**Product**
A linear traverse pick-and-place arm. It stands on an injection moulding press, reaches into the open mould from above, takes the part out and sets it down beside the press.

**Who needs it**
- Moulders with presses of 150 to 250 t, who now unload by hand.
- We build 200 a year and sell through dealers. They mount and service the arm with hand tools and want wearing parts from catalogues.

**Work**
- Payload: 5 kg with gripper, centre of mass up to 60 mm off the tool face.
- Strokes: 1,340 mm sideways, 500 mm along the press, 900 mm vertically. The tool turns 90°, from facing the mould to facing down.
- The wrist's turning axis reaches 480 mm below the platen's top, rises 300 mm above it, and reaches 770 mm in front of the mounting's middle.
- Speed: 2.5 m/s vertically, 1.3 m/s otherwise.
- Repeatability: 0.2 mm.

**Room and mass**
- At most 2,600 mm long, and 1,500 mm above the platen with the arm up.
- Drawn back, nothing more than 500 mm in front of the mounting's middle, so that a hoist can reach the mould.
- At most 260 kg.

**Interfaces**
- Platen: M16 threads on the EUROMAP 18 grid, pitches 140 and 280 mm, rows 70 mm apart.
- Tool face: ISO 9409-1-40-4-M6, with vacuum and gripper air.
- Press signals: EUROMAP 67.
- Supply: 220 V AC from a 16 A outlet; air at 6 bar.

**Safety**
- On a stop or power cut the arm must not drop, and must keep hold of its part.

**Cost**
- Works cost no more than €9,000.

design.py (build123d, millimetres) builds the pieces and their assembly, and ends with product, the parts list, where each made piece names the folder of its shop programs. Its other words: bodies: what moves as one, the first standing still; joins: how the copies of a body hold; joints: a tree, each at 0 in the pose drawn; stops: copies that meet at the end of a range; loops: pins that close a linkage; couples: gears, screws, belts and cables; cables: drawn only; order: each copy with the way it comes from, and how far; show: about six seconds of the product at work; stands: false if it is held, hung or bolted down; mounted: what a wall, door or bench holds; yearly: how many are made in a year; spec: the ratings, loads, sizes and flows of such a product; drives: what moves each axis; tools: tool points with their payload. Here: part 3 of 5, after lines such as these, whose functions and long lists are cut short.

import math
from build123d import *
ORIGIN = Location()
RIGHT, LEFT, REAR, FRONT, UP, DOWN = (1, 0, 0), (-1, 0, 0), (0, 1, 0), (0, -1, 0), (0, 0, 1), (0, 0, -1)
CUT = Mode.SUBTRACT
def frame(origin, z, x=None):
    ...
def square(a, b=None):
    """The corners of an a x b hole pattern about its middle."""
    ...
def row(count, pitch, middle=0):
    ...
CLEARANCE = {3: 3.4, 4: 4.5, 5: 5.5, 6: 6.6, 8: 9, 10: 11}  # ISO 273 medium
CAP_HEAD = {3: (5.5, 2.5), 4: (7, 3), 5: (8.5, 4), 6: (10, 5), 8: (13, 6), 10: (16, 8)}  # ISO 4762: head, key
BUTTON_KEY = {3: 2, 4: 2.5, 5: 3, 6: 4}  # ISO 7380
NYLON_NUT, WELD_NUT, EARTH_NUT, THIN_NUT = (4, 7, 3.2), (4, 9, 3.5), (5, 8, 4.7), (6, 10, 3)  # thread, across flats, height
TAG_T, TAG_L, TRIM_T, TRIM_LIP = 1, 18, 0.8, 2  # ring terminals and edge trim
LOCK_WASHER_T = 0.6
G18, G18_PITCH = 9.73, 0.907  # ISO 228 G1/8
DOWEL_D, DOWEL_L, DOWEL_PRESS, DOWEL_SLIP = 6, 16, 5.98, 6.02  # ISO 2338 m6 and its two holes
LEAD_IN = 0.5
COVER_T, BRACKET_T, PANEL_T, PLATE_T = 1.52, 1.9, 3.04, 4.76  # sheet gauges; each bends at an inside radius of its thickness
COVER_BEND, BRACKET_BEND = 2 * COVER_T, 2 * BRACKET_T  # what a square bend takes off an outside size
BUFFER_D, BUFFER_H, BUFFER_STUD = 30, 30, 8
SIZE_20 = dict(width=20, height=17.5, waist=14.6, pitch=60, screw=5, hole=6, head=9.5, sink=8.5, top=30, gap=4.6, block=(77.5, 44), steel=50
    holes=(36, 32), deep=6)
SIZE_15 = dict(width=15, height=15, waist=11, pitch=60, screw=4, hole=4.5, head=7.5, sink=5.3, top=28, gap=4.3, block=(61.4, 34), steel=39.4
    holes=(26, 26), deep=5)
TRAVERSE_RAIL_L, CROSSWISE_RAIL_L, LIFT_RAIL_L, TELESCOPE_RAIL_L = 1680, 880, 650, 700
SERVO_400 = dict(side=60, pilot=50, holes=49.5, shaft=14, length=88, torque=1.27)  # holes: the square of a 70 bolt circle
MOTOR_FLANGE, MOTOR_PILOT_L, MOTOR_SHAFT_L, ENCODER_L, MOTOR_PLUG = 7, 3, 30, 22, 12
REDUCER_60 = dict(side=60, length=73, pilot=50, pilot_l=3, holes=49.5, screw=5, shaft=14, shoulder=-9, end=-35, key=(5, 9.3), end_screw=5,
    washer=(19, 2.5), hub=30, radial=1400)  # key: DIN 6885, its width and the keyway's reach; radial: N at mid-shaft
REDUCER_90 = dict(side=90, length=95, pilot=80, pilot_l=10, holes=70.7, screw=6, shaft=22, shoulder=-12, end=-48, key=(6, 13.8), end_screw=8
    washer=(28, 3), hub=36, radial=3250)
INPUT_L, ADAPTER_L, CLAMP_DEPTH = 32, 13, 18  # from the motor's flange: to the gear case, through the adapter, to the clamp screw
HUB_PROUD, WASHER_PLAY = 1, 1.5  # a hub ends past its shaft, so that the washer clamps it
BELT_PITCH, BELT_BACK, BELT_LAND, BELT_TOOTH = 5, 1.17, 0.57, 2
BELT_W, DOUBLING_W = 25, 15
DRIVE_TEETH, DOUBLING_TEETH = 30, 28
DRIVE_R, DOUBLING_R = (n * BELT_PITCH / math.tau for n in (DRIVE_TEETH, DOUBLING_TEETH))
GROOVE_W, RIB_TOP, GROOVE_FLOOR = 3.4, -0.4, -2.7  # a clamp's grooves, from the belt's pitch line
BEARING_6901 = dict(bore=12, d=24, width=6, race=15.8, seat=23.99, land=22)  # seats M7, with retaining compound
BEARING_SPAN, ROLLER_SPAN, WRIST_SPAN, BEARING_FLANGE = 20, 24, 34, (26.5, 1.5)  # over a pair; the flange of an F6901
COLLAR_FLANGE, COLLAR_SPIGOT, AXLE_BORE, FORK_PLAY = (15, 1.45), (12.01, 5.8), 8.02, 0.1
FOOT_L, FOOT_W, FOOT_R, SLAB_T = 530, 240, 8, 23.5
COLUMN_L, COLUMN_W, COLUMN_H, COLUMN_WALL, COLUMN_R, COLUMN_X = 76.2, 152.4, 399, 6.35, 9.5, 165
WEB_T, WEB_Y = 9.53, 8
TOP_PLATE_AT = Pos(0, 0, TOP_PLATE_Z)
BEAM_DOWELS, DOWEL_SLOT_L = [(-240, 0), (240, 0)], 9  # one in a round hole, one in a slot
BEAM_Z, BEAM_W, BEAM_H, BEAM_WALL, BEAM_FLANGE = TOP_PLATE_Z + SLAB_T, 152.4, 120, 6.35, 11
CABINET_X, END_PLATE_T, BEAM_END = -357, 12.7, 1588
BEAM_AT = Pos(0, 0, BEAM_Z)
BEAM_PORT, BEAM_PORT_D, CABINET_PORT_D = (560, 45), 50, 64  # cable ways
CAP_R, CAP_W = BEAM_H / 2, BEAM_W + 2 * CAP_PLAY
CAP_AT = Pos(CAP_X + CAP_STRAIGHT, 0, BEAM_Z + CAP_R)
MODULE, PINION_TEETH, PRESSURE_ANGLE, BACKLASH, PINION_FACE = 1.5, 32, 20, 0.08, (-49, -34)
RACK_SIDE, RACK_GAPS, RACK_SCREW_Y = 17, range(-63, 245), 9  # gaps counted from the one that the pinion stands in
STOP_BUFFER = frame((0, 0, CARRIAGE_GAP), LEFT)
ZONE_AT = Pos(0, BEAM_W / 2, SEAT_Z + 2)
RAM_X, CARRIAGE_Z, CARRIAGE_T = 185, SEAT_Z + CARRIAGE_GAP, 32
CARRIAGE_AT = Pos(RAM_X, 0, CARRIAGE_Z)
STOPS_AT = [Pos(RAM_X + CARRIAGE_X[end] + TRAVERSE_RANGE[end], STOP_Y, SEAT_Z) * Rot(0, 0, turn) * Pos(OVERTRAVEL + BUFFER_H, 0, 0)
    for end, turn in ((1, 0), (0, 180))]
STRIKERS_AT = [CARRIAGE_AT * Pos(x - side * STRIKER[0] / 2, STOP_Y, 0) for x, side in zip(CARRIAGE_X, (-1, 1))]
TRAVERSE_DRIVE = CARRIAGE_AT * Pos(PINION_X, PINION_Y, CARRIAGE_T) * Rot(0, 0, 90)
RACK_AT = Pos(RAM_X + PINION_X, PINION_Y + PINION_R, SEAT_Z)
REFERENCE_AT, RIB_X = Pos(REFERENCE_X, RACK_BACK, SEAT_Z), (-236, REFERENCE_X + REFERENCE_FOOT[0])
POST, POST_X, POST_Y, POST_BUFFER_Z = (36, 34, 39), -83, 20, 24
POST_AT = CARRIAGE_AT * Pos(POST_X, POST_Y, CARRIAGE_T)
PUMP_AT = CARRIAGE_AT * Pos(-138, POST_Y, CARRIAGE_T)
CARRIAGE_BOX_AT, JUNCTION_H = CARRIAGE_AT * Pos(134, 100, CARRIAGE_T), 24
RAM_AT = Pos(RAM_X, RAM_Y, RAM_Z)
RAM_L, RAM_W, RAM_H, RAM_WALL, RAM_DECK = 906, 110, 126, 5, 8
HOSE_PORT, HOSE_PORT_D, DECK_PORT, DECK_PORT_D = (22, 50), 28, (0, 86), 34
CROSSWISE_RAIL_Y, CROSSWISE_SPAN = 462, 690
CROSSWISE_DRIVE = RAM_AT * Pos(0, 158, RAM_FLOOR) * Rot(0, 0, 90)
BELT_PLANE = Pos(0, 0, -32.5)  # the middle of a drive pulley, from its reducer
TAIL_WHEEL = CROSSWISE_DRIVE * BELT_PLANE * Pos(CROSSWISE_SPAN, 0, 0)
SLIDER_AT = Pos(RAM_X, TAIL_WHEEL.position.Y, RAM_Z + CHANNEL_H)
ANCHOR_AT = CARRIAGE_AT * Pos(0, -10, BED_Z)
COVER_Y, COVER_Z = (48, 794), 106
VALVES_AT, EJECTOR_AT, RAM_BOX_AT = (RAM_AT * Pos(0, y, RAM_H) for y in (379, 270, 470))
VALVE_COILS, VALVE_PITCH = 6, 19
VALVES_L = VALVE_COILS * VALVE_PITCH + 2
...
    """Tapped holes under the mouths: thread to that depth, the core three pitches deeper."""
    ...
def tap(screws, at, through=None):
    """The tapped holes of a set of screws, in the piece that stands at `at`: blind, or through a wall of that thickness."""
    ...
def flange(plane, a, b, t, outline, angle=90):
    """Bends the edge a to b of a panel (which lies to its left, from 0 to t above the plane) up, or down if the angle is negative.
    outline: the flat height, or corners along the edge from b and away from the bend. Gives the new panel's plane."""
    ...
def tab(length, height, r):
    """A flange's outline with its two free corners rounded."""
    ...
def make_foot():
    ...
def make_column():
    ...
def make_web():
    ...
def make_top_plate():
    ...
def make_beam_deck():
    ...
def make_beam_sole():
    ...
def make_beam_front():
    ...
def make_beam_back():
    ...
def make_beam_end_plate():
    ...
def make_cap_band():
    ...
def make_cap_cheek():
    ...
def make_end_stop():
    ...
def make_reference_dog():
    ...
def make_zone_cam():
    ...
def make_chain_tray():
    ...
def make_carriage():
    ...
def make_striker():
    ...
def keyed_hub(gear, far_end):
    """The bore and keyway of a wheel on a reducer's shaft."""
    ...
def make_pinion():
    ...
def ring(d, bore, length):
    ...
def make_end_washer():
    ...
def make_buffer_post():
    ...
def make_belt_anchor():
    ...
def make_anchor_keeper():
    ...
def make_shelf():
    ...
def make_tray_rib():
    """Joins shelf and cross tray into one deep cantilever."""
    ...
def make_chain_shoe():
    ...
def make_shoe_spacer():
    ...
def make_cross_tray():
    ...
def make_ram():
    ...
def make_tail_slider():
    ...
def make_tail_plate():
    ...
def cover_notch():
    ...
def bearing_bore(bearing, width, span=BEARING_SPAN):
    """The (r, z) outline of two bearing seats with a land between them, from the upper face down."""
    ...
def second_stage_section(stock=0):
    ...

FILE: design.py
def make_belt_tensioner():
    with BuildPart() as tensioner:
        block(both(TENSIONER_W), (0, KEEPER_Y), (TENSIONER_START, TENSIONER_L))
        block(both(TENSIONER_W), (0, TENSIONER_LUG[0]), (TENSIONER_L - TENSIONER_LUG[1], TENSIONER_L))
        prism(Plane.XZ, oblong(both(BELT_W + 0.2), (-10, BELT_TAIL + 4), 3.5), (-KEEPER_Y, -TENSIONER_PITCH_Y - RIB_TOP), CUT)
        slots(Plane.XZ, [(0, BELT_TAIL - (k + 0.5) * BELT_PITCH) for k in range(6)], (BELT_W + 2.5, GROOVE_W), (-KEEPER_Y, -TENSIONER_PITCH_Y - GROOVE_FLOOR))
        slots(Plane.XZ, TENSIONER_HOLES, (10, CLEARANCE[4]), (-KEEPER_Y, 0), 90)
        tap(LIFT_JACK_SCREWS[1], TENSIONERS_AT[1], TENSIONER_LUG[1])
    return tensioner.part


def make_belt_keeper():
    with BuildPart() as keeper:
        prism(Plane.XZ, oblong(both(TENSIONER_W + 2), (TENSIONER_START + 1, BELT_TAIL), 2), (-KEEPER_Y - PANEL_T, -KEEPER_Y))
        clear(TENSIONER_SCREWS)
    return keeper.part


def jack_ear():
    """The rear and left edges of both end plates, round the lift belt's jack screw."""
    rear, left = END_D / 2 + TENSIONER_JACK_Y + 7, END_X[0] + 4
    return [(LIFT_BELT_X + 10, rear, 3), (LIFT_BELT_X - 12, rear, 5), (left, END_D / 2, 5), (left, -END_D / 2, 2)]


def make_foot_plate():
    with BuildPart() as plate:
        prism(Plane.XY, [*jack_ear(), (STAGE2_X[1] + 2, -END_D / 2, 2), (STAGE2_X[1] + 2, -50, 2), (END_X[1] + 2, -50, 2), (END_X[1] + 2, 22, 2),
            (LIFT_BELT_X + 20, 22)], (0, FOOT_PLATE_T))
        clear(END_PLATE_SCREWS[0], FOOT_PLATE_AT)
        clear(LIFT_JACK_SCREWS[0], FOOT_PLATE_AT)
        clear(TAKE_UP_SCREWS[0], FOOT_PLATE_AT)
    return plate.part


def make_crown_plate():
    with BuildPart() as plate:
        prism(Plane.XY, [*jack_ear(), (-20, -END_D / 2, 2), (-20, 22)], (0, CROWN_PLATE_T))
        clear(END_PLATE_SCREWS[1], CROWN_PLATE_AT)
        clear(LIFT_JACK_SCREWS[1], CROWN_PLATE_AT)
    return plate.part


def flag_angle(front, height, bend):
    """A leg on the first stage's side, and a flange that faces its switch."""
    (low, high), rear = both(height), FLAG_REACH - BRACKET_BEND
    prism(Plane.YZ, [(-front, low, 2), (rear, low), (rear, high), (-front, high, 2)], (0, BRACKET_T))
    flange(Plane.YZ, (rear, low), (rear, high), BRACKET_T, tab(height, SWITCH_SIDE - 2 - BRACKET_BEND, 2), bend)


def make_home_flag():
    with BuildPart() as flag:
        flag_angle(*FLAG, 90)
        clear(FLAG_SCREWS)
    return flag.part


def make_limit_flag():
    with BuildPart() as flag:
        flag_angle(*LIMIT_FLAG, -90)
        slots(Plane.YZ, LIMIT_FLAG_SLOTS, (9, CLEARANCE[3]), (0, BRACKET_T), 90)  # to set the trip point
    return flag.part


def make_second_stage():
    outside, *voids = second_stage_section()
    (left, (front, rear)), (right, _) = STAGE2_VOIDS
    with BuildPart() as stage:
        with BuildSketch():
            add(shape(outside))
            add([shape(void) for void in voids], mode=CUT)
        extrude(amount=STAGE2_L)
        slots(Plane.XZ, [(sum(void) / 2, HOSE_IN_Z) for void in (left, right)], HOSE_IN, (-front - 0.6, STAGE2_D / 2), 90)
        for wall in ((STAGE2_X[0], left[0]), (right[1], STAGE2_X[1])):
            slots(Plane.YZ, [(0, HOSE_OUT_Z)], HOSE_OUT, wall, 90)
        tap(TELESCOPE_RAIL_SCREWS, STAGE2_AT, STAGE2_D / 2 - rear)
        tap(VENT_SCREWS, STAGE2_AT, STAGE2_D / 2 + front)
        tap(GAUGE_BOX_SCREWS, STAGE2_AT, left[0] - STAGE2_X[0])
        tap(WRIST_BLOCK_SCREWS, STAGE2_AT)
        tap(WRIST_END_SCREW, STAGE2_AT)
        clear(STAGE_GRIP_SCREWS, STAGE2_AT)
        clear(CATCH_SCREWS[1], STAGE2_AT)
        tap(CATCH_SCREWS[1], STAGE2_AT, right[0] - left[1])
    return stage.part


def make_vent_cover():
    """The slotted guard that carries the moving end of the vertical chain and leads its hoses to the second stage."""
    face = Plane.XZ
    toe, knee, top = (Vector(*p) for p in VENT_OUTLINE[1:4])
    depth, relief = VENT_DEPTH - BRACKET_BEND, 1.5
    side, slant = (top - knee).length - relief, (knee - toe).normalized()
    with BuildPart() as cover:
        prism(face, VENT_OUTLINE, (0, BRACKET_T))
        flange(face, knee + Vector(0, relief), top, BRACKET_T, [(0, 0), (side, 0), (side, depth), (0, depth, depth - 2)], -90)
        flange(face, toe + slant * VENT_PASS, knee - slant * relief, BRACKET_T, depth, -90)
        slots(face, [(CHAIN_X - RAM_X - 2, z) for z in VENT_SLOTS_Z], VENT_SLOT, (0, BRACKET_T), VENT_SLANT)
        clear(VENT_SCREWS)
        clear(CHAIN_SCREWS["Vertical", "first"], VENT_AT)
    return cover.part


def make_vent_spacer():
    return ring(VENT_SPACER_D, CLEARANCE[4], VENT_STANDOFF)


def make_gauge_box():
    face = Plane.XZ.offset(GAUGE_BOX_D - COVER_T)
    left, right, top = COVER_T - STAGE2_W / 2, STAGE2_W / 2 + 0.3 - COVER_T, GAUGE_BOX_H - COVER_BEND
    side = GAUGE_BOX_D + GAUGE_BOX_LAP - COVER_BEND
    with BuildPart() as box:
        prism(face, [(left, 0), (right, 0), (right, top - 1), (right - 1, top), (left + 1, top), (left, top - 1)], (0, COVER_T))
        flange(face, (left, top - 1), (left, 0), COVER_T, side, -90)
        flange(face, (right, 0), (right, top - 1), COVER_T, side - GAUGE_BOX_LAP, -90)
        flange(face, (right - 1, top), (left + 1, top), COVER_T, side - GAUGE_BOX_LAP - 0.5, -90)
        prism(face, oblong(both(GAUGE_SIDE + 0.4), both(GAUGE_SIDE + 0.4, GAUGE_Z), 1), (0, COVER_T), CUT)
        clear(GAUGE_BOX_SCREWS)
    return box.part


# ================================================================== wrist
def make_wrist_block():
    at = WRIST_AT * Pos(0, 0, WRIST_DROP)
    with BuildPart() as part:
        prism(Plane.XZ, oblong(both(STAGE2_W), (0, WRIST_BLOCK[1]), 1), (0, WRIST_BLOCK[0]))
        clear(WRIST_BLOCK_SCREWS, at)
        tap(WRIST_PLATE_SCREWS, at)
        tap(TOOL_SOCKET_SCREW, at)
    return part.part


def make_wrist_plate():
    at = WRIST_AT * Pos(0, 0, WRIST_DROP)
    with BuildPart() as plate:
        block(both(CYLINDER_SIDE), WRIST_PLATE_Y, (-WRIST_PLATE_T, 0), r=3)
        clear(WRIST_PLATE_SCREWS, at)
        clear(WRIST_END_SCREW, at)
        tap(TIE_SCREWS, at, WRIST_PLATE_T)
    return plate.part


def make_flip_housing():
    """Two cheeks hold the bearings apart, and the yoke runs between them."""
    under = CYLINDER_Z - HOUSING_FLANGE_T
    with BuildPart() as housing:
        with BuildSketch(Plane.YZ) as cheek:
            Circle(CHEEK_R)
            add(shape([(-CHEEK_R, 0), (CHEEK_NECK, 0), (CHEEK_NECK, under), (HOUSING_REAR, under), (HOUSING_REAR, CYLINDER_Z), (-CHEEK_R, CYLINDER_Z)]))
            fillet(cheek.vertices().filter_by_position(Axis.X, CHEEK_NECK - 0.1, CHEEK_NECK + 0.1), 6)
        extrude(amount=HOUSING_W / 2, both=True)
        bores([(-HOUSING_W / 2, 0, 0)], RIGHT, BEARING_6901["seat"], HOUSING_W)
        chamfer(housing.edges(Select.LAST).filter_by(GeomType.CIRCLE), LEAD_IN)
        block(both(CYLINDER_SIDE), (-CHEEK_R, HOUSING_REAR), (under, CYLINDER_Z))
        block(both(CHEEK_GAP), both(2 * HOUSING_REAR), (-CHEEK_R, CHEEK_BRIDGE), CUT)
        block(both(YOKE_W + 4), (CHEEK_NECK + 1, YOKE_Y[1] + 2), (CYLINDER_Z - YOKE_WAY_DEPTH, CYLINDER_Z), CUT, r=3.5)  # the yoke's way
        sunk(FLIP_STOP_SEATS, 6, (-CHEEK_R - CHEEK_NECK, 0))
        clear(TIE_SCREWS, WRIST_AT)
    return housing.part


def make_yoke(stock=0):
    """stock: what is ground off the slot's flanks."""
    with BuildPart() as yoke:
        prism(Plane.YZ, [(YOKE_Y[0], YOKE_Z[0]), (YOKE_Y[1], YOKE_Z[0], 5), (YOKE_Y[1], YOKE_Z[1]), (YOKE_Y[0], YOKE_Z[1])], both(YOKE_W))
        slots(Plane.YZ, [(0, 0)], (2 * YOKE_SLOT[0] + YOKE_SLOT[1], YOKE_SLOT[1] - 2 * stock), both(YOKE_W))
        blind_threads([Pos(0, CYLINDER_Y, YOKE_Z[1])], ROD_STUD, ROD_STUD + 2)
    return yoke.part


def make_crank_roller():
    """Rolls in the yoke's hardened slot, on two dry bushes."""
    with BuildPart() as roller:
        disc(CRANK_ROLLER[0], both(CRANK_ROLLER[1]))
        disc(CRANK_ROLLER_BORE, both(CRANK_ROLLER[1]), CUT)
        chamfer(roller.edges().filter_by(GeomType.CIRCLE), CRANK_ROLLER_EDGE)
    return roller.part


def make_flip_bracket():
    with BuildPart() as bracket:
        prism(Plane.YZ, FORK_OUTLINE, both(FORK_W))
        block(both(FORK_GAP), (TOOL_FACE + MOUNT_T + FORK_BACK, 50), both(80), CUT)
        bores([(0, 0, 0)], RIGHT, AXLE_BORE, FORK_W)
        bores([(0, 0, 0)], LEFT, 6, FORK_W)
        bores([(-FORK_W / 2, *CRANK)], RIGHT, DOWEL_PRESS, FORK_W)
        tap(MOUNT_SCREWS, FLIP_AT)
    return bracket.part


def make_tool_mount():
    (low, high), back = MOUNT_Z, TOOL_FACE + MOUNT_T
    with BuildPart() as mount:
        prism(Plane.YZ, [(TOOL_FACE, low), (MOUNT_TOE, low), (MOUNT_TOE, low + MOUNT_T), (back, low + MOUNT_T, 6), (back, high), (TOOL_FACE, high)],
            both(FORK_W))
        clear(MOUNT_SCREWS)
        bores([(0, TOOL_FACE, 0)], REAR, *TOOL_PILOT)
        bores([(0, TOOL_FACE, -TOOL_CIRCLE / 2)], REAR, DOWEL_SLIP, MOUNT_T)
        bores([(x, TOOL_FACE, z) for x, z in square(TOOL_CIRCLE / math.sqrt(2))], REAR, 6, MOUNT_T)
        bores([(x, TOOL_FACE, z) for x, z in TOOL_PORTS], REAR, 5, MOUNT_T)
    return mount.part


# ================================================================== cabinet
def wall_outline(front=0):
    return [(front, 0), (CABINET_D, 0, BRACKET_BEND), (CABINET_D, CABINET_H, BRACKET_BEND), (front, CABINET_H)]


def make_cabinet_wrap():
    """Roof, back and floor in one sheet, between the two walls."""
    back, x = Plane.XZ.offset(-CABINET_D), (BRACKET_T - CABINET_W, -PANEL_T)
    low, high = BRACKET_BEND, CABINET_H - BRACKET_BEND
    with BuildPart() as wrap:
        prism(back, oblong(x, (low, high)), (0, BRACKET_T))
        flange(back, (x[0], low), (x[1], low), BRACKET_T, CABINET_D - BRACKET_BEND)
        flange(back, (x[1], high), (x[0], high), BRACKET_T, CABINET_D - BRACKET_BEND)
        clear(BACK_WALL_SCREWS, CABINET_AT)
    return wrap.part


def make_socket_wall():
    here, through = CABINET_AT.inverse(), (-PANEL_T, 0)
    with BuildPart() as wall:
        prism(Plane.YZ, wall_outline(), through)
        bores([(0, *CABINET_PORT)], LEFT, CABINET_PORT_D, PANEL_T)
        sunk([here * at for at in GLANDS_AT], GLAND_D + 0.3, through)
        sunk([here * at for at in SOCKETS_AT], 19.5, through)
        for size, at in ((PRESS_SOCKET, PRESS_SOCKET_AT), (PENDANT_SOCKET, PENDANT_SOCKET_AT)):
            prism(Plane(here * at), oblong(both(size[0] - 21), both(size[1] - 9), 2), through, CUT)
        for screws in (CABINET_SCREWS, HINGE_WALL_SCREWS, WALL_EARTH_STUD, BEAM_EARTH_SCREW):
            clear(screws, CABINET_AT)
        for screws in (SOCKET_SCREWS, PRESS_SOCKET_SCREWS, PENDANT_SOCKET_SCREWS):
            tap(screws, CABINET_AT, PANEL_T)
    return wall.part


def make_fan_wall():
    at = CABINET_AT * Pos(-CABINET_W, 0, 0)
    low, high, notch = 10, CABINET_H - 10, BRACKET_BEND + 2
    with BuildPart() as wall:
        prism(Plane.YZ, [*wall_outline(), (0, high + 3), (notch, high + 3), (notch, high), (BRACKET_BEND, high), (BRACKET_BEND, low), (notch, low),
            (notch, low - 3), (0, low - 3)], (0, BRACKET_T))
        flange(Plane.YZ, (BRACKET_BEND, high), (BRACKET_BEND, low), BRACKET_T, LIP_W - BRACKET_BEND)  # the lock's cam catches behind it
        for grille in (FAN_AT, AIR_FILTER_AT):
            for height, length in GRILLE_SLOTS:
                slots(Plane(at.inverse() * grille), [(0, height)], (length, 7), (-BRACKET_T, 0))
        clear(FAN_SCREWS, at)
    return wall.part


def make_door():
    face, here = Plane.XZ.offset(-DOOR_FACE - BRACKET_T), CABINET_AT.inverse()
    left, right, low, high = BRACKET_BEND - CABINET_W, -BRACKET_BEND, BRACKET_BEND, CABINET_H - BRACKET_BEND
    corners = [(left + 1, low), (right - 1, low), (right, low + 1), (right, high - 1), (right - 1, high), (left + 1, high), (left, high - 1), (left, low + 1)]
    with BuildPart() as door:
        prism(face, corners, (0, BRACKET_T))
        for a, b in zip(corners[::2], corners[1::2]):  # the sealer that closes the corners is left out
            flange(face, a, b, BRACKET_T, DOOR_D - BRACKET_BEND, -90)
        with BuildSketch(Plane(here * LOCK_AT)):
            Circle((LOCK_D + 0.3) / 2)
            Rectangle(LOCK_FLATS + 0.3, 2 * LOCK_D, mode=Mode.INTERSECT)
        with BuildSketch(Plane(here * ISOLATOR_AT), Plane(here * STOP_BUTTON_AT)):  # IEC 60947-5-1 D22, with its key recess
            Circle((PANEL_HOLE_D + 0.3) / 2)
            Rectangle(*PANEL_KEY, align=(Align.CENTER, Align.MIN))
        extrude(amount=-BRACKET_T, mode=CUT)
        clear(HINGE_DOOR_SCREWS, CABINET_AT)
        clear(DOOR_EARTH_STUD, CABINET_AT)
    return door.part


def make_backplate():
    with BuildPart() as plate:
        block(both(BACKPLATE[0]), both(BACKPLATE[1]), (-PLATE_T, 0), r=5)
        clear(BACKPLATE_SCREWS)
        for screws in (*MODULE_SCREWS, DIN_SCREWS, EARTH_BAR_SCREWS):
            tap(screws, BACKPLATE_AT, PLATE_T)
        sunk([BACKPLATE_AT.inverse() * BOARD_AT * Pos(x, y, -BOARD_STANDOFF) for x, y in BOARD_HOLES], 3, (-PLATE_T, 0))
    return plate.part


def make_interface_board():
    with BuildPart() as board:
        with BuildSketch():
            Rectangle(*BOARD)
            with Locations(*BOARD_HOLES):
                Circle(1.6, mode=CUT)
        extrude(amount=BOARD_T)
    return board.part


# ================================================================== bought: fasteners
def make_screw(head, d, length):
    tip = 0.1 * d
    if head == "Cap":
        (across, key), height = CAP_HEAD[d], d
        crown = [(across / 2, 0), (across / 2, 0.9 * d), (across / 2 - 0.1 * d, d)]
    else:
        key, height = BUTTON_KEY[d], 0.55 * d
        crown = [(0.95 * d, 0), (0.95 * d, 0.1 * d), (0.75 * d, 0.36 * d), (0.42 * d, height)]
    with BuildPart() as screw:
        turned([(0, -length), (d / 2 - tip, -length), (d / 2, tip - length), (d / 2, 0), *crown, (0, height)])
        hexagon(key, (0.45 * height, height), CUT)
    return screw.part


def make_dowel(length):
    with BuildPart() as dowel:
        disc(DOWEL_D, (0, length))
        chamfer(dowel.edges().filter_by(GeomType.CIRCLE), 0.6)
    return dowel.part


def make_axle():
    """ISO 7379 shoulder screw; its shoulder seats on z = 0."""
    with BuildPart() as axle:
        disc(6, (-AXLE_THREAD_L, 0))
        disc(AXLE_D, (0, AXLE_L))
        disc(13, (AXLE_L, AXLE_L + 5.5))
        hexagon(4, (AXLE_L + 2.2, AXLE_L + 5.5), CUT)
    return axle.part


def make_crank_bush():
    return ring(CRANK_BUSH[0], DOWEL_D + 0.04, CRANK_BUSH[1])


def make_lock_washer():
    return ring(10, 5.3, LOCK_WASHER_T)


def make_inner_ring(bearing):
    return ring(bearing["race"], bearing["bore"], bearing["width"])


def make_outer_ring(bearing, flanged=False):
    with BuildPart() as outer:
        disc(bearing["d"], (0, bearing["width"]))
        if flanged:
            disc(BEARING_FLANGE[0], (0, BEARING_FLANGE[1]))
        disc(bearing["race"] + 0.4, (0, bearing["width"]), CUT)
    return outer.part


def make_standoff(d, length, across, stud=0):
    with BuildPart() as standoff:
        hexagon(across, (0, length))
        disc(d, (length - min(length - 2, 3 * d) if stud else 0, length), CUT)
        if stud:
            disc(d, (-stud, 0))
    return standoff.part


def make_nut(d, across, height, insert=0):
    with BuildPart() as nut:
        hexagon(across, (0, height))
        if insert:
            disc(across - 0.6, (height, height + insert))
        disc(d, (0, height + insert), CUT)
    return nut.part


def make_panel_nut(d, across):
    with BuildPart() as nut:
        hexagon(across, (-4, 0))
        disc(d, (-4, 0), CUT)
    return nut.part


def make_grommet(hole, wall):
    r, lip = hole / 2, 1.5
    with BuildPart() as grommet:
        turned([(r - 3, 2, 1), (r + lip, 2, 1), (r + lip, 0), (r, 0), (r, -wall), (r + lip, -wall), (r, -wall - 2), (r - 3, -wall - 2, 1)])
    return grommet.part


def edge_trim(opening, wall):
    """An L section round an opening: its lip lies on z = 0, its skin lines the wall below."""
    lip, inside = (Face(opening.outer_wire().offset_2d(by)) for by in (TRIM_LIP, -TRIM_T))
    extrude(lip, amount=TRIM_T, dir=UP)
    extrude(opening, amount=wall, dir=DOWN)
    extrude(inside, amount=wall + TRIM_T, both=True, mode=CUT)


def make_slot_trim(size, wall):
    with BuildSketch() as opening:
        SlotOverall(size[0] - 0.04, size[1] - 0.04)
    with BuildPart() as trim:
        edge_trim(opening.face(), wall)
    return trim.part


def make_port_trim():
    r, wall = HOSE_PORT_D / 2 - 0.02, RAM_WALL + BRACKET_T
    with BuildPart() as trim:
        turned([(r - TRIM_T, TRIM_T), (r + TRIM_LIP, TRIM_T), (r + TRIM_LIP, 0), (r, 0), (r, -wall), (r - TRIM_T, -wall)])
    return trim.part


def make_cover_trim():
    with BuildPart() as trim:
        edge_trim(cover_notch(), COVER_T)
        block(COVER_Y, (-10, CROSS_SHELF_Z), both(10), CUT)
    return trim.part


def make_buffer():
    stud, r = BUFFER_STUD / 2, BUFFER_D / 2
    with BuildPart() as buffer:
        turned([(0, -2 * BUFFER_STUD), (stud, -2 * BUFFER_STUD), (stud, 0), (r, 0), (r, BUFFER_H, 2), (0, BUFFER_H)])
    return buffer.part


def make_stop_bolt():
    with BuildPart() as bolt:
        turned([(0, -3), (4.5, -3), (4.5, 0, 0.5), (0, 0)])  # the urethane cap
        hexagon(10, (-STOP_BOLT_HEAD, -3))
        disc(6, (-STOP_BOLT_HEAD - STOP_BOLT_L, -STOP_BOLT_HEAD))
    return bolt.part


# ================================================================== bought: guides and drives
def rail_section(guide, play=0):
    w, n, h = guide["width"] / 2 + play, guide["waist"] / 2 + play, guide["height"]
    half = [(w, -play), (w, 0.45 * h), (n, 0.58 * h), (n, 0.68 * h), (w, 0.8 * h), (w, 0.95 * h + play), (w - 0.05 * h, h + play)]
    return half + [(-y, z) for y, z in reversed(half)]


def make_rail(guide, length):
    with BuildPart() as rail:
        prism(Plane.YZ, rail_section(guide), both(length))
        with Locations(*[(x, 0, guide["height"]) for x in rail_holes(guide, length)]):
            CounterBoreHole(guide["hole"] / 2, guide["head"] / 2, guide["sink"])
    return rail.part


def make_guide_block(guide):
    (length, width), top = guide["block"], guide["top"]
    with BuildPart() as runner:
        block(both(guide["steel"]), both(width), (guide["gap"], top))
        block(both(length), both(width - 1), (guide["gap"], top - 1))  # end caps with wipers
        prism(Plane.YZ, rail_section(guide, 0.1), both(length), CUT)
        bores([(x, y, top) for x, y in square(*guide["holes"])], DOWN, guide["screw"], guide["deep"])
    return runner.part

def make_rack():
    """Its pitch line is y = 0, with a gap on x = 0."""
    pitch, lean = math.pi * MODULE, math.tan(math.radians(PRESSURE_ANGLE))
    gap = [(side * (pitch / 4 - y * lean), y) for side, y in ((-1, -MODULE), (-1, 1.25 * MODULE), (1, 1.25 * MODULE), (1, -MODULE))]
    start, end, back = (RACK_GAPS[0] - 0.5) * pitch, (RACK_GAPS[-1] + 0.5) * pitch, RACK_SIDE - MODULE
    with BuildPart() as rack:
        prism(Plane.XY, [(start, back), (start, -MODULE), *[(k * pitch + x, y) for k in RACK_GAPS for x, y in gap], (end, -MODULE), (end, back)],
            (0, RACK_SIDE))
        clear(RACK_SCREWS)
    return rack.part


def make_reducer(servo, gear):
    side, length = gear["side"], gear["length"]
    neck, adapter = length - INPUT_L, length - ADAPTER_L
    with BuildPart() as case:
        block(both(side), both(side), (0, neck), r=4)
        disc(servo["side"] - 4, (neck, adapter))
        block(both(servo["side"]), both(servo["side"]), (adapter, length), r=4)
        disc(gear["pilot"] - 0.04, (-gear["pilot_l"], 0))
        disc(gear["shaft"] + 3.1, (-gear["pilot_l"], 6), CUT)
        disc(side - 15.9, (5.9, neck - 6.9), CUT)  # the planet carrier's room
        disc(32.1, (neck - 7, length), CUT)
        disc(36.1, (neck - 1.1, neck + 7.1), CUT)  # the input bearing
        disc(servo["pilot"], (length - MOTOR_PILOT_L - 0.5, length), CUT)
        bores([(0, -side / 2, length - CLAMP_DEPTH)], REAR, 7, side)  # the key's way to the clamp screw
        bores([(x, y, 0) for x, y in square(gear["holes"])], UP, gear["screw"], 11)
        bores([(x, y, length) for x, y in square(servo["holes"])], DOWN, 5, 11)
    return case.part


def make_reducer_output(gear):
    """Planet carrier and keyed shaft."""
    top, shoulder, end, (key_w, key_r) = gear["length"] - INPUT_L - 7, gear["shoulder"], gear["end"], gear["key"]
    with BuildPart() as output:
        disc(gear["side"] - 16, (6, top))
        disc(gear["shaft"] + 3, (shoulder, 6))
        disc(gear["shaft"] - 0.02, (end, shoulder))
        chamfer(output.faces().sort_by(Axis.Z)[0].edges(), LEAD_IN)
        block((0, key_r - 0.3), both(key_w - 0.02), (end + 2, shoulder - 2))
        disc(10.2, (top - 16, top), CUT)
        disc(gear["end_screw"], (end, end + 15), CUT)
    return output.part


def make_reducer_input(servo, gear):
    """Sun gear and the clamp hub on the motor's shaft."""
    length, neck = gear["length"], gear["length"] - INPUT_L
    with BuildPart() as sun:
        disc(10, (neck - 22, neck - 5))
        disc(32, (neck - 5, length - 5))
        disc(36, (neck - 1, neck + 7))
        disc(servo["shaft"], (length - MOTOR_SHAFT_L - 1, length), CUT)
    return sun.part


def motor_plugs(servo):
    """Where the power and the encoder cable enter, from the motor's flange."""
    return [(servo["side"] / 2 + MOTOR_PLUG, 0, servo["length"] - z) for z in (ENCODER_L + 16, ENCODER_L / 2)]


def make_motor(servo):
    side, length = servo["side"], servo["length"]
    waist, half = servo["holes"] / 2 - 5.5, side / 2
    quarter = [(half, waist), (waist, waist, 5), (waist, half)]  # relieved corners pass the flange screws
    fluted = [(x * c - y * s, x * s + y * c, *r) for c, s in ((1, 0), (0, 1), (-1, 0), (0, -1)) for x, y, *r in quarter]
    with BuildPart() as motor:
        block(both(side), both(side), (0, MOTOR_FLANGE), r=4)
        disc(servo["pilot"] - 0.04, (-MOTOR_PILOT_L, 0))
        prism(Plane.XY, fluted, (MOTOR_FLANGE, length - ENCODER_L - 1))
        disc(2 * waist + 8, (MOTOR_FLANGE, length - 1))
        prism(Plane.XY, fluted, (length - ENCODER_L, length))  # the encoder's cap
        for x, _, z in motor_plugs(servo):
            block((half, x), both(18), both(14, z))
        bores([(x, y, 0) for x, y in square(servo["holes"])], UP, CLEARANCE[5], MOTOR_FLANGE)
        disc(servo["shaft"] + 0.1, (-MOTOR_PILOT_L, length - 8), CUT)
        disc(half + 1, (11.9, 56.1), CUT)
    return motor.part


def make_rotor(servo):
    with BuildPart() as rotor:
        disc(servo["shaft"], (-MOTOR_SHAFT_L, servo["length"] - 10))
        disc(servo["side"] / 2, (12, 56))
    return rotor.part


def toothed_wheel(teeth, belt_w, middle=0):
    """Grooved rim and two flanges, with a groove on +y."""
    r = teeth * BELT_PITCH / math.tau - BELT_LAND
    with BuildSketch(Plane.XY.offset(middle)) as rim:
        Circle(r)
        with PolarLocations(r, teeth, 90):
            Polygon((-2.15, -0.9), (0.2, -1.75), (0.2, 1.75), (-2.15, 0.9), align=None, mode=CUT)
    extrude(rim.sketch, amount=belt_w / 2 + 1, both=True)
    for side in (-1, 1):
        disc(2 * r + 4.4, both(1.5, middle + side * (belt_w / 2 + 1.75)))


def make_drive_pulley(gear):
    middle = BELT_PLANE.position.Z
    with BuildPart() as pulley:
        toothed_wheel(DRIVE_TEETH, BELT_W, middle)
        disc(gear["hub"], (gear["end"] - HUB_PROUD, gear["shoulder"]))
        keyed_hub(gear, middle - BELT_W / 2 - 2.5)
    return pulley.part


def make_idler_pulley(teeth, belt_w, bearing):
    width = belt_w + 5
    with BuildPart() as pulley:
        toothed_wheel(teeth, belt_w)
        revolve(Plane.XZ * shape([(0, width / 2), *bearing_bore(bearing, width), (0, -width / 2)]), Axis.Z, mode=CUT)
    return pulley.part


BELT_TOOTH_FORM = [(-1.5, -BELT_LAND), (-0.8, -BELT_LAND - BELT_TOOTH), (0.8, -BELT_LAND - BELT_TOOTH), (1.5, -BELT_LAND)]  # along the belt, outside the pitch line


def loop_point(s, h, r, span):
    """The point s along a belt round two wheels, from the top of the first toward the second, and h outside the pitch line."""
    half = span + math.pi * r
    s %= 2 * half
    if s >= half:
        x, y = loop_point(s - half, h, r, span)
        return (span - x, -y)
    turn = max(s - span, 0) / r
    return (min(s, span) + (r + h) * math.sin(turn), (r + h) * math.cos(turn))


def make_belt_loop(teeth, span, width):
    r = teeth * BELT_PITCH / math.tau
    count = teeth + round(2 * span / BELT_PITCH)
    with BuildPart() as belt:
        with BuildSketch():
            with Locations((span / 2, 0)):
                SlotCenterToCenter(span, 2 * (r + BELT_BACK))
        extrude(amount=width / 2, both=True)
        prism(Plane.XY, [loop_point(k * BELT_PITCH + s, h, r, span) for k in range(count) for s, h in BELT_TOOTH_FORM], both(width), CUT)
    return belt.part


def make_lift_belt():
    """The run along the first stage."""
    length = STAGE1_L + 2 * BELT_TAIL
    teeth = [(h, (k + 0.5) * BELT_PITCH + s) for k in range(round(length / BELT_PITCH)) for s, h in BELT_TOOTH_FORM]
    with BuildPart() as belt:
        prism(Plane.YZ, [(BELT_BACK, 0), (-BELT_LAND, 0), *teeth, (-BELT_LAND, length), (BELT_BACK, length)], both(BELT_W))
    return belt.part


def make_lift_belt_bight():
    """From the run round one roller, the drive pulley and the other roller."""
    reach, side = LIFT_REACH - ROLLER_R, ROLLER_PITCH / 2
    free = math.sqrt(reach ** 2 + side ** 2 - (DRIVE_R + ROLLER_R) ** 2)
    lean = math.atan2(DRIVE_R + ROLLER_R, free) - math.atan2(side, reach)
    wrap = DRIVE_R * (math.pi / 2 + lean)

    def point(s, h):  # s from the middle of the wrap, h outside the pitch line
        turn, straight = min(s, wrap) / DRIVE_R, max(s - wrap, 0)
        return (straight * math.cos(lean) - (DRIVE_R + h) * math.cos(turn), (DRIVE_R + h) * math.sin(turn) - straight * math.sin(lean))

    def on_roller(degrees, h):
        return (reach + (ROLLER_R - h) * math.cos(math.radians(degrees)), side + (ROLLER_R - h) * math.sin(math.radians(degrees)))

    teeth = [point((k + 0.5) * BELT_PITCH + s, h) for k in range(int((wrap + free) / BELT_PITCH)) for s, h in BELT_TOOTH_FORM]
    with BuildPart() as bight:
        with BuildSketch():
            with BuildLine():
                Polyline(point(0, BELT_BACK), point(0, -BELT_LAND), *teeth, point(wrap + free, -BELT_LAND))
                for h in (-BELT_LAND, BELT_BACK):
                    ThreePointArc(point(wrap + free, h), on_roller(-60, h), on_roller(-1, h))
                Line(on_roller(-1, -BELT_LAND), on_roller(-1, BELT_BACK))
                Line(point(wrap + free, BELT_BACK), point(wrap, BELT_BACK))
                ThreePointArc(*(point(s, BELT_BACK) for s in (wrap, wrap / 2, 0)))
            make_face()
            mirror(about=Plane.XZ)
        extrude(amount=BELT_W / 2, both=True)
        block((LIFT_REACH - BELT_BACK, 2 * LIFT_REACH), both(200), both(BELT_W), CUT)
    return bight.part


# ================================================================== bought: cable chain
def link_cheeks(inner, pin_x, to_x):
    """A link's two side leaves at one pin: the inner pair carries the pins, the outer pair their holes."""
    outside = LINK_W / 2 - (LINK_WALL + 0.2) * inner
    inside = LINK_W / 2 - LINK_WALL * (1 + inner)
    for side in (-1, 1):
        block(sorted((pin_x, to_x)), sorted((side * inside, side * outside)), both(LINK_H))
        rods([(pin_x, side * inside, 0)], (0, side, 0), LINK_H, outside - inside)
        rods([(pin_x, side * inside, 0)], (0, side, 0), LINK_PIN + 0.2 * (not inner), LINK_W / 2 - inside, Mode.ADD if inner else CUT)


def link_sides(x):
    for side in (-1, 1):
        block(x, sorted((side * (LINK_W / 2 - 2 * LINK_WALL - 0.3), side * LINK_W / 2)), both(LINK_H))


def make_chain_link():
    with BuildPart() as link:
        link_sides(both(LINK_P - LINK_H - 0.6, LINK_P / 2))
        for side in (-1, 1):
            block(both(LINK_BAR, LINK_P / 2), both(LINK_W - 4 * LINK_WALL - 0.4), both(LINK_WALL, side * (LINK_H - LINK_WALL) / 2))
        link_cheeks(False, 0, LINK_P / 2)
        link_cheeks(True, LINK_P, LINK_P / 2)
    return link.part


def make_chain_end(with_pins):
    with BuildPart() as end:
        link_sides((LINK_H / 2 + 0.3, LINK_TAIL))
        block((LINK_H / 2 + 0.3, LINK_TAIL), both(LINK_W), (-LINK_FOOT, LINK_WALL - LINK_H / 2))
        block((LINK_H / 2 + 0.3, LINK_SCREWS[0] - 5), both(LINK_W), (LINK_H / 2 - 4.3, LINK_H / 2))  # strain relief
        link_cheeks(with_pins, 0, LINK_P / 2)
        clear(CHAIN_SCREWS["Traverse", "first"])
    return end.part


def chain_pins(chain, travel=0):
    """Each pin of a chain, as (x, z) in its frame, once its last end has moved so far along x."""
    end, height, length = chain["end"][0] + travel, chain["end"][1], chain["links"] * LINK_P
    drawn_run = (length - chain["end"][0] - math.pi * height / 2) / 2
    sag = chain["sag"] * min(max(1 - travel / 2 / drawn_run, 0), 1) ** 2
    r = (height - sag) / 2
    bend = (length + end - math.pi * r) / 2

    def point(s):
        if s < bend:
            return (s, 0)
        if s < bend + math.pi * r:
            return (bend + r * math.sin((s - bend) / r), r - r * math.cos((s - bend) / r))
        x = 2 * bend + math.pi * r - s
        return (x, height - sag * (max(x - end, 0) / max(bend - end, 1)) ** 3)

    for _ in range(8):  # the bend shifts until the last pin meets its end link
        pins, s = [(0, 0)], 0
        for _ in range(chain["links"]):
            for _ in range(6):
                s += LINK_P - math.dist(pins[-1], point(s))
            pins.append(point(s))
        bend += (end - pins[-1][0]) / 2
    return pins


def chain_headings(chain, travel=0):
    pins = chain_pins(chain, travel)
    return [math.degrees(math.atan2(abs(b[1] - a[1]), b[0] - a[0])) for a, b in zip(pins, pins[1:])]


def chain_bends(chain, travel=0):
    headings = chain_headings(chain, travel)
    return [b - a for a, b in zip([0, *headings], headings)]


LINKS_AT = {name: [chain["at"] * Pos(x, 0, z) * Rot(0, -heading, 0) for (x, z), heading in zip(chain_pins(chain), chain_headings(chain))]
    for name, chain in CHAINS.items()}


# ================================================================== bought: air parts and switches
def make_flip_cylinder():
    with BuildPart() as body:
        block(both(CYLINDER_SIDE), both(CYLINDER_SIDE), (0, CYLINDER_L), r=7)
        bores([(x, y, 0) for x, y in square(CYLINDER_HOLES)], UP, CLEARANCE[5], CYLINDER_L)
        disc(CYLINDER_BORE, (PISTON_Z - CYLINDER_STROKE, PISTON_Z + PISTON_T), CUT)
        disc(ROD_D + 0.1, (0, PISTON_Z), CUT)
        bores([(0, CYLINDER_SIDE / 2, z) for z in CYLINDER_PORTS_Z], FRONT, G18, 5.5)
        bores([(0, CYLINDER_SIDE / 2, z) for z in CYLINDER_PORTS_Z], FRONT, 3, 11)
        bores([(0, CYLINDER_SIDE / 2 - 9.5, CYLINDER_PORTS_Z[0])], UP, 2.5, CYLINDER_PORTS_Z[1] - CYLINDER_PORTS_Z[0])
        bores([(CYLINDER_AT.inverse() * at).position for at in REED_SWITCHES_AT], REAR, 3, 5.2)
    return body.part


def make_piston_rod():
    """Its shoulder is z = 0."""
    piston = PISTON_Z + CYLINDER_Z - YOKE_Z[1] - (CRANK[1] + CRANK_END[1] + CYLINDER_STROKE) / 2
    with BuildPart() as rod:
        disc(ROD_STUD, (-ROD_STUD, 0))
        disc(ROD_D, (0, piston))
        disc(CYLINDER_BORE - 0.1, (piston, piston + PISTON_T))
    return rod.part


def make_cylinder_switch():
    with BuildPart() as switch:
        prism(Plane.XZ, oblong(both(14), both(20), 3), (0, 11))
        clear(REED_SCREWS)
    return switch.part


def make_elbow(thread, body_d, tube=6):
    """Screws in toward -z; its tube leaves along x."""
    with BuildPart() as elbow:
        disc(thread, (-5, 0))
        hexagon(body_d, (0, 3))
        disc(body_d - 1, (3, ELBOW[1] + 6))
        rods([(0, 0, ELBOW[1])], RIGHT, tube + 3.6, ELBOW[0])
        disc(2.5, (-5, ELBOW[1] + 2), CUT)
        bores([(0, 0, ELBOW[1])], RIGHT, 3, ELBOW[0])
        bores([(ELBOW[0], 0, ELBOW[1])], LEFT, tube, 8)
    return elbow.part


def make_tool_socket():
    with BuildPart() as socket:
        block((-19, 7), both(14), (0, 11), r=2)
        rods([(-12, 0, 11)], UP, 10, 4)
        bores([(-12, 0, 15)], DOWN, 7, 7)
        clear(TOOL_SOCKET_SCREW)
    return socket.part


def make_proximity_switch():
    with BuildPart() as switch:
        prism(Plane.YZ, oblong(both(SWITCH_SIDE), (0, SWITCH_SIDE), 1), SWITCH_X)
        chamfer(switch.faces().sort_by(Axis.X)[0].edges(), 0.8)
        clear(LIMIT_SWITCH_SCREWS)
    return switch.part


def make_vacuum_switch():
    with BuildPart() as switch:
        block(both(GAUGE_SIDE + 4), both(GAUGE_SIDE + 4), (0, 2), r=2)
        block(both(24), (-2, 11), (1.5, 2), CUT)  # display
        rods([(x, -9, 2) for x in row(3, 9)], UP, 5, 0.8)
        block(both(GAUGE_SIDE), both(GAUGE_SIDE), (-25, 0), r=1.5)
        prism(Plane.XZ, [(-GAUGE_SIDE / 2 - 0.6, -COVER_T), (GAUGE_SIDE / 2 + 0.6, -COVER_T), (GAUGE_SIDE / 2 - 1, -10), (1 - GAUGE_SIDE / 2, -10)], both(10))  # panel clips
    return switch.part


def make_valve_island():
    with BuildPart() as island:
        block(both(62), both(VALVES_L + 22), (0, 5), r=3)
        block(both(62), both(VALVES_L), (5, 24))
        for y in row(VALVE_COILS, VALVE_PITCH):  # vacuum off, blow-off, gripper open, flip out, flip in, the flip's dump valve
            block((-31, 12), both(18, y), (24, 50))
            block((13, 31), both(16, y), (24, 56), r=2)
        clear(VALVE_SCREWS)
    return island.part


def make_vacuum_ejector():
    with BuildPart() as ejector:
        block(both(72), both(20), (0, 5), r=3)
        block(both(50), both(20), (5, 30))
        rods([(-12, 0, 30)], UP, 16, 22)  # silencer
        clear(EJECTOR_SCREWS)
    return ejector.part


def make_junction_box():
    with BuildPart() as box:
        block(both(56), both(30), (0, 5), r=4)
        block(both(36), both(30), (5, JUNCTION_H), r=2)
        clear(RAM_BOX_SCREWS)
    return box.part


def make_oil_pump():
    with BuildPart() as pump:
        block(both(38), both(64), (0, 4), r=3)
        block(both(38), both(42), (4, 40), r=3)
        disc(36, (40, 100))
        disc(22, (100, 108))
        clear(PUMP_SCREWS)
    return pump.part


def make_filter_regulator():
    with BuildPart() as unit:
        block(both(84), (-12, 30), (0, 2), r=3)
        block(both(40), both(36), (2, 46), r=3)
        rods([(0, 18, 25)], REAR, 28, 26)  # knob
        rods([(0, -18, 25)], FRONT, 34, 48)  # bowl
        block(both(30), both(30), (46, 60), r=2)  # pressure switch with its display
        rods([(20, 0, 25)], RIGHT, 14, 14)  # the works' air comes in here
        bores([(34, 0, 25)], LEFT, 8, 12)
        clear(REGULATOR_SCREWS)
    return unit.part


# ================================================================== bought: cabinet fittings
def make_hinge_leaf(fixed):
    (t, width, height), side = HINGE_LEAF, 1 if fixed else -1
    with BuildPart() as leaf:
        prism(Plane.YZ, oblong(sorted((side * 5.2, side * width)), both(height), 2), (-HINGE_PIN[0], t - HINGE_PIN[0]))
        for z in ((-height / 2, -7.1), (7.1, height / 2)) if fixed else (both(14),):
            disc(2 * HINGE_PIN[0] - 0.2, z)
            block((-HINGE_PIN[0], t - HINGE_PIN[0]), sorted((side * 1, side * 8)), z)
        disc(4 if fixed else 4.1, both(height), Mode.ADD if fixed else CUT)
        clear(HINGE_WALL_SCREWS if fixed else HINGE_DOOR_SCREWS)
    return leaf.part


def make_door_seal():
    with BuildPart() as seal:
        block((-CABINET_W, -1), (-DOOR_GAP, 0), (0, CABINET_H))
        block((BRACKET_T - CABINET_W, -BRACKET_T), (-7, 0), (BRACKET_T, CABINET_H - BRACKET_T))  # sticks inside the door's folds
        block((6 - CABINET_W, -7), (-7, 0), (6, CABINET_H - 6), CUT)
    return seal.part


def make_lock_barrel():
    with BuildPart() as barrel:
        turned([(5.05, -LOCK_GRIP + 0.1), (LOCK_D / 2, -LOCK_GRIP + 0.1), (LOCK_D / 2, 0), (14, 0), (12, 4), (5.05, 4)])
        for x in row(2, LOCK_FLATS + 4):
            block(both(4, x), both(LOCK_D), (-LOCK_GRIP, 0), CUT)
    return barrel.part


def make_lock_knob():
    with BuildPart() as knob:
        disc(10, (-LOCK_GRIP, 4.1))
        disc(18, (4.1, 8))
        block(both(6), both(30), (8, 20), r=2)
        block(both(CAM_SQUARE), both(CAM_SQUARE), (0.3 - LOCK_GRIP - CAM_T, -LOCK_GRIP))
        disc(5, (-LOCK_GRIP - CAM_T, 8 - LOCK_GRIP), CUT)
    return knob.part


def make_lock_cam():
    with BuildPart() as cam:
        block((-32, 8), both(16), (-LOCK_GRIP - CAM_T, -LOCK_GRIP), r=4)
        block(both(CAM_SQUARE + 0.05), both(CAM_SQUARE + 0.05), (-LOCK_GRIP - CAM_T, -LOCK_GRIP), CUT)
    return cam.part


def panel_nib():
    block(both(PANEL_KEY[0] - 0.2), (0, PANEL_KEY[1] - 0.3), (0.2 - BRACKET_T, 0))


def make_isolator():
    with BuildPart() as isolator:
        block(both(32), both(44), (0, 4), r=3)
        disc(26, (4, 9))
        block(both(8), both(34), (9, 20), r=3)
        disc(PANEL_HOLE_D, (-STEM_L, 0))
        panel_nib()
    return isolator.part


def make_stop_button():
    with BuildPart() as button:
        turned([(0, -STEM_L), (PANEL_HOLE_D / 2, -STEM_L), (PANEL_HOLE_D / 2, 0), (14.5, 0), (14.5, 10), (10, 10), (10, 17), (20, 17), (20, 29, 7), (0, 29)])
        panel_nib()
    return button.part


def make_switch_block(width, height, depth):
    with BuildPart() as contacts:
        block(both(width), both(height), (-depth, 10 - STEM_L), r=3)
        disc(PANEL_HOLE_D, (-STEM_L, 0), CUT)
    return contacts.part


def make_cable_gland(bore=0):
    with BuildPart() as gland:
        turned([(0, -8), (GLAND_D / 2, -8), (GLAND_D / 2, 5), (10.5, 5), (10.5, 22, 4), (0, 22)])
        hexagon(19, (0, 3.5))
        if bore:
            disc(bore, (-8, 22), CUT)
    return gland.part


def make_round_socket():
    with BuildPart() as socket:
        block(both(28), both(28), (0, 2.5), r=3)
        disc(19, (-14, 14))
        disc(15, (4, 14), CUT)
        clear(SOCKET_SCREWS)
    return socket.part


def make_panel_socket(size, screws):
    with BuildPart() as socket:
        block(both(size[0]), both(size[1]), (0, 2.5), r=3)
        block(both(size[0] - 16), both(size[1]), (2.5, 24), r=4)
        block(both(size[0] - 22), both(size[1] - 10), (-16, 0), r=2)
        block(both(size[0] - 22), both(size[1] - 8), (14, 24), CUT, r=2)
        clear(screws)
    return socket.part


def make_module(size):
    """A drive, controller, supply or filter in its case, on two ears."""
    width, height, depth = size
    with BuildPart() as module:
        block(both(width), both(height + 2 * MODULE_EAR), (0, 3), r=2)
        block(both(width), both(height), (3, depth - 10))
        for y in row(2, height / 2):  # plug-in terminals
            block(both(width / 2), both(height / 3, y), (depth - 10, depth))
        bores([(0, y, 0) for y in row(2, height + MODULE_EAR)], UP, CLEARANCE[4], 3)
    return module.part


def make_din_rail():  # EN 60715 35 x 7.5
    half = [(13.5, 0), (13.5, 6.5), (17.5, 6.5), (17.5, 7.5), (12.5, 7.5), (12.5, 1)]
    with BuildPart() as rail:
        prism(Plane.YZ, half + [(-y, z) for y, z in reversed(half)], both(DIN_RAIL_L))
        clear(DIN_SCREWS)
    return rail.part


def make_din_device(width, height, depth):
    with BuildPart() as device:
        block(both(width), both(height), (4, depth - 16))
        block(both(width), both(45), (4, depth))
        block(both(width), both(35.1), (6.45, 7.5), CUT)
        block(both(width), both(34), (4, 7), CUT)
    return device.part


def make_fan():
    with BuildPart() as fan:
        block(both(FAN[0]), both(FAN[0]), (0, FAN[1]), r=6)
        disc(FAN[0] - 5, (0, FAN[1]), CUT)
        disc(42, (2, FAN[1]))
        with Locations((0, 0, FAN[1] - 1.5)):
            Box(FAN[0] - 2, 5, 3)
            Box(5, FAN[0] - 2, 3)
        with Locations((0, 0, 11)):
            with PolarLocations(36, 7):
                Box(38, 22, 1.5, rotation=(35, 0, 0))
        bores([(x, y, 0) for x, y in FAN_HOLES], UP, 4, 10)
    return fan.part


def make_air_filter():
    with BuildPart() as holder:
        block(both(FAN[0]), both(FAN[0]), (0, 10), r=6)
        slots(Plane.XY, [(0, y) for y in row(8, 12)], (92, 8), (0, 10))
        bores([(x, y, 0) for x, y in FAN_HOLES], UP, 4, 10)
    return holder.part


def make_earth_bar():
    with BuildPart() as bar:
        block(both(EARTH_BAR[0]), both(EARTH_BAR[1]), (0, EARTH_BAR[2]))
        bores([(x, 0, EARTH_BAR[2]) for x in EARTH_WAYS], DOWN, 4.4, 6)
        clear(EARTH_BAR_SCREWS)
    return bar.part


def make_earth_tag():
    with BuildPart() as tag:
        disc(10, (0, TAG_T))
        block((4, TAG_L), both(5), (0, TAG_T))
        block((9, TAG_L), both(5), (TAG_T, 5))
        disc(5.3, (0, TAG_T), CUT)
    return tag.part


# ================================================================== where the small parts sit
def placed(piece, places):
    return [at * piece for at in places]

def screws(head, d, length):
    return placed(make_screw(head, d, length), [at for s in Screws.sets if (s.head, s.d, s.length) == (head, d, length) for at in s.places])


def under(screw_set, depth):
    return [at * Pos(0, 0, -depth) for at in screw_set.places]


def nuts_on(*sets):
    return [at * Rot(180, 0, 0) for screw_set in sets for at in under(screw_set, screw_set.grip)]


DRIVES = [TRAVERSE_DRIVE, CROSSWISE_DRIVE, LIFT_DRIVE]
MOTORS_AT = [drive * Pos(0, 0, gear["length"]) * Rot(0, 0, turn) for drive, gear, turn in zip(DRIVES, (REDUCER_60, REDUCER_60, REDUCER_90), (0, 0, 180))]
# A pivot's z points at the piece that it is screwed to. Then: the body of its inner rings, that of its outer rings, and the piece that these sit in.
ON_STUDS = [
    (TAIL_WHEEL, "ram", "tail wheel", "Tail pulley-1"),
    (ROLLERS[0], "ram", "lower roller", "Belt roller-1"),
    (ROLLERS[1], "ram", "upper roller", "Belt roller-2"),
]
IN_FORKS = [
    (DOUBLING_WHEELS[0], "first stage", "lower wheel", "Doubling pulley-1"),
    (DOUBLING_WHEELS[1], "first stage", "upper wheel", "Doubling pulley-2"),
    (WRIST_AT * frame((0, 0, 0), LEFT), "flip", "second stage", "Flip housing-1"),
]
PIVOTS = {"Wheel bearing": ON_STUDS[:1], "Roller bearing": ON_STUDS[1:], "Pulley bearing": IN_FORKS[:2], "Wrist bearing": IN_FORKS[2:]}
BEARINGS_AT = {kind: [at * Rot(turn, 0, 0) * Pos(0, 0, -span / 2) for at, *_ in pivots for turn in (180, 0)]
    for (kind, pivots), span in zip(PIVOTS.items(), (BEARING_SPAN, ROLLER_SPAN, BEARING_SPAN, WRIST_SPAN))}
WRIST_PIVOT, CRANK_PIVOT = IN_FORKS[2][0], CRANK_AT * frame((0, 0, 0), RIGHT)
TAGS_AT = [WALL_EARTH * Pos(0, 0, EARTH_NUT[2]), DOOR_EARTH * Pos(0, 0, EARTH_NUT[2]), BEAM_EARTH, CARRIAGE_EARTH, RAM_EARTH]
FRONT_TRIMS_AT = [STAGE2_AT * frame((sum(void) / 2, -STAGE2_D / 2, HOSE_IN_Z), FRONT, UP) for void, _ in STAGE2_VOIDS]
SIDE_TRIMS_AT = [STAGE2_AT * frame((x, 0, HOSE_OUT_Z), way, UP) for x, way in zip(STAGE2_X, (LEFT, RIGHT))]
BUFFERS_AT = [
    *[at * STOP_BUFFER for at in STOPS_AT],
    *[POST_AT * frame((0, way[1] * POST[1] / 2, POST_BUFFER_Z), way) for way in (FRONT, REAR)],
    *[LIFT_STOP_AT * at for at in LIFT_BUFFERS],
    CATCHES_AT[0] * CATCH_BUFFER,
]
DOWELS_AT = [*[BEAM_AT * Pos(x, y, -DOWEL_L / 2) for x, y in BEAM_DOWELS], *[RAM_AT * frame((x, -DOWEL_L / 2, z), REAR) for x, z in HEAD_DOWELS]]
FLOW_CONTROLS_AT = [CYLINDER_AT * frame((0, CYLINDER_SIDE / 2, z), REAR, RIGHT) * Rot(0, 0, droop) for z, droop in zip(CYLINDER_PORTS_Z, (45, 120))]
VACUUM_ELBOW_AT, GRIPPER_ELBOW_AT = (FLIP_AT * frame((x, TOOL_FACE + MOUNT_T, z), REAR, LEFT) for x, z in TOOL_PORTS)
VACUUM_SWITCH_AT = GAUGE_BOX_AT * frame((0, -GAUGE_BOX_D, GAUGE_Z), FRONT, RIGHT)

if __name__ == "__main__":
    assembly = Compound(children=[
        ORIGIN * make_foot(),  # Foot-1
        *placed(make_column(), [Pos(x, 0, SLAB_T) for x in (-COLUMN_X, COLUMN_X)]),  # Column
        Pos(0, WEB_Y, SLAB_T) * make_web(),  # Web-1
        TOP_PLATE_AT * make_top_plate(),  # Top plate-1
        BEAM_AT * make_beam_deck(),  # Beam deck-1
        BEAM_AT * make_beam_sole(),  # Beam sole-1
        BEAM_AT * make_beam_front(),  # Beam front-1
        BEAM_AT * make_beam_back(),  # Beam back-1
        Pos(CABINET_X, 0, BEAM_Z) * make_beam_end_plate(),  # Beam end plate-1
        CAP_AT * make_cap_band(),  # Cap band-1
        *placed(make_cap_cheek(), [CAP_AT * Pos(0, y, 0) for y in both(CAP_W + COVER_T)]),  # Cap cheek
        *placed(make_end_stop(), STOPS_AT),  # End stop
        *placed(make_buffer(), BUFFERS_AT),  # Buffer
        REFERENCE_AT * make_reference_dog(),  # Reference dog-1
        ZONE_AT * make_zone_cam(),  # Zone cam-1
        TRAY_AT * make_chain_tray(),  # Chain tray-1
        *placed(make_rail(SIZE_20, TRAVERSE_RAIL_L), TRAVERSE_RAILS),  # Traverse rail
        *placed(make_guide_block(SIZE_20), TRAVERSE_BLOCKS_AT),  # Guide block 20
        RACK_AT * make_rack(),  # Rack-1
        REGULATOR_AT * make_filter_regulator(),  # Filter regulator-1

        CARRIAGE_AT * make_carriage(),  # Carriage-1
        *placed(make_striker(), STRIKERS_AT),  # Striker
        *placed(make_reducer(SERVO_400, REDUCER_60), DRIVES[:2]),  # Reducer
        *placed(make_reducer_input(SERVO_400, REDUCER_60), DRIVES[:2]),  # Reducer input
        *placed(make_reducer_output(REDUCER_60), DRIVES[:2]),  # Reducer output
        *placed(make_motor(SERVO_400), MOTORS_AT[:2]),  # Servo motor
        *placed(make_rotor(SERVO_400), MOTORS_AT[:2]),  # Servo rotor
        *placed(make_end_washer(), [under(screw, REDUCER_60["washer"][1])[0] for screw in (PINION_SCREW, CROSSWISE_PULLEY_SCREW)]),  # End washer
        TRAVERSE_DRIVE * make_pinion(),  # Pinion-1
        POST_AT * make_buffer_post(),  # Buffer post-1
        ANCHOR_AT * make_belt_anchor(),  # Belt anchor-1
        ANCHOR_AT * make_anchor_keeper(),  # Anchor keeper-1
        CARRIAGE_AT * make_shelf(),  # Shelf-1
        SHOE_AT * make_chain_shoe(),  # Chain shoe-1
        *placed(make_shoe_spacer(), under(SHOE_SCREWS, BRACKET_T + SHOE_SPACER_L)),  # Shoe spacer
        TRAY_RIB_AT * make_tray_rib(),  # Tray rib-1
        CROSS_TRAY_AT * make_cross_tray(),  # Cross tray-1
        PUMP_AT * make_oil_pump(),  # Oil pump-1
        *placed(make_junction_box(), [CARRIAGE_BOX_AT, RAM_BOX_AT]),  # Junction box
        *placed(make_proximity_switch(), [*CARRIAGE_SWITCHES, LIMIT_SWITCH]),  # Proximity switch

        RAM_AT * make_ram(),  # Ram-1
        *placed(make_rail(SIZE_15, CROSSWISE_RAIL_L), CROSSWISE_RAILS),  # Crosswise rail
        *placed(make_guide_block(SIZE_15), CROSSWISE_BLOCKS_AT + LIFT_BLOCKS_AT),  # Guide block 15
        CROSSWISE_DRIVE * make_drive_pulley(REDUCER_60),  # Drive pulley-1
        TAIL_WHEEL * make_idler_pulley(DRIVE_TEETH, BELT_W, BEARING_6901),  # Tail pulley-1
        CROSSWISE_DRIVE * BELT_PLANE * make_belt_loop(DRIVE_TEETH, CROSSWISE_SPAN, BELT_W),  # Crosswise belt-1
        SLIDER_AT * make_tail_slider(),  # Tail slider-1
        RAM_AT * Pos(0, RAM_L, 0) * make_tail_plate(),  # Tail plate-1
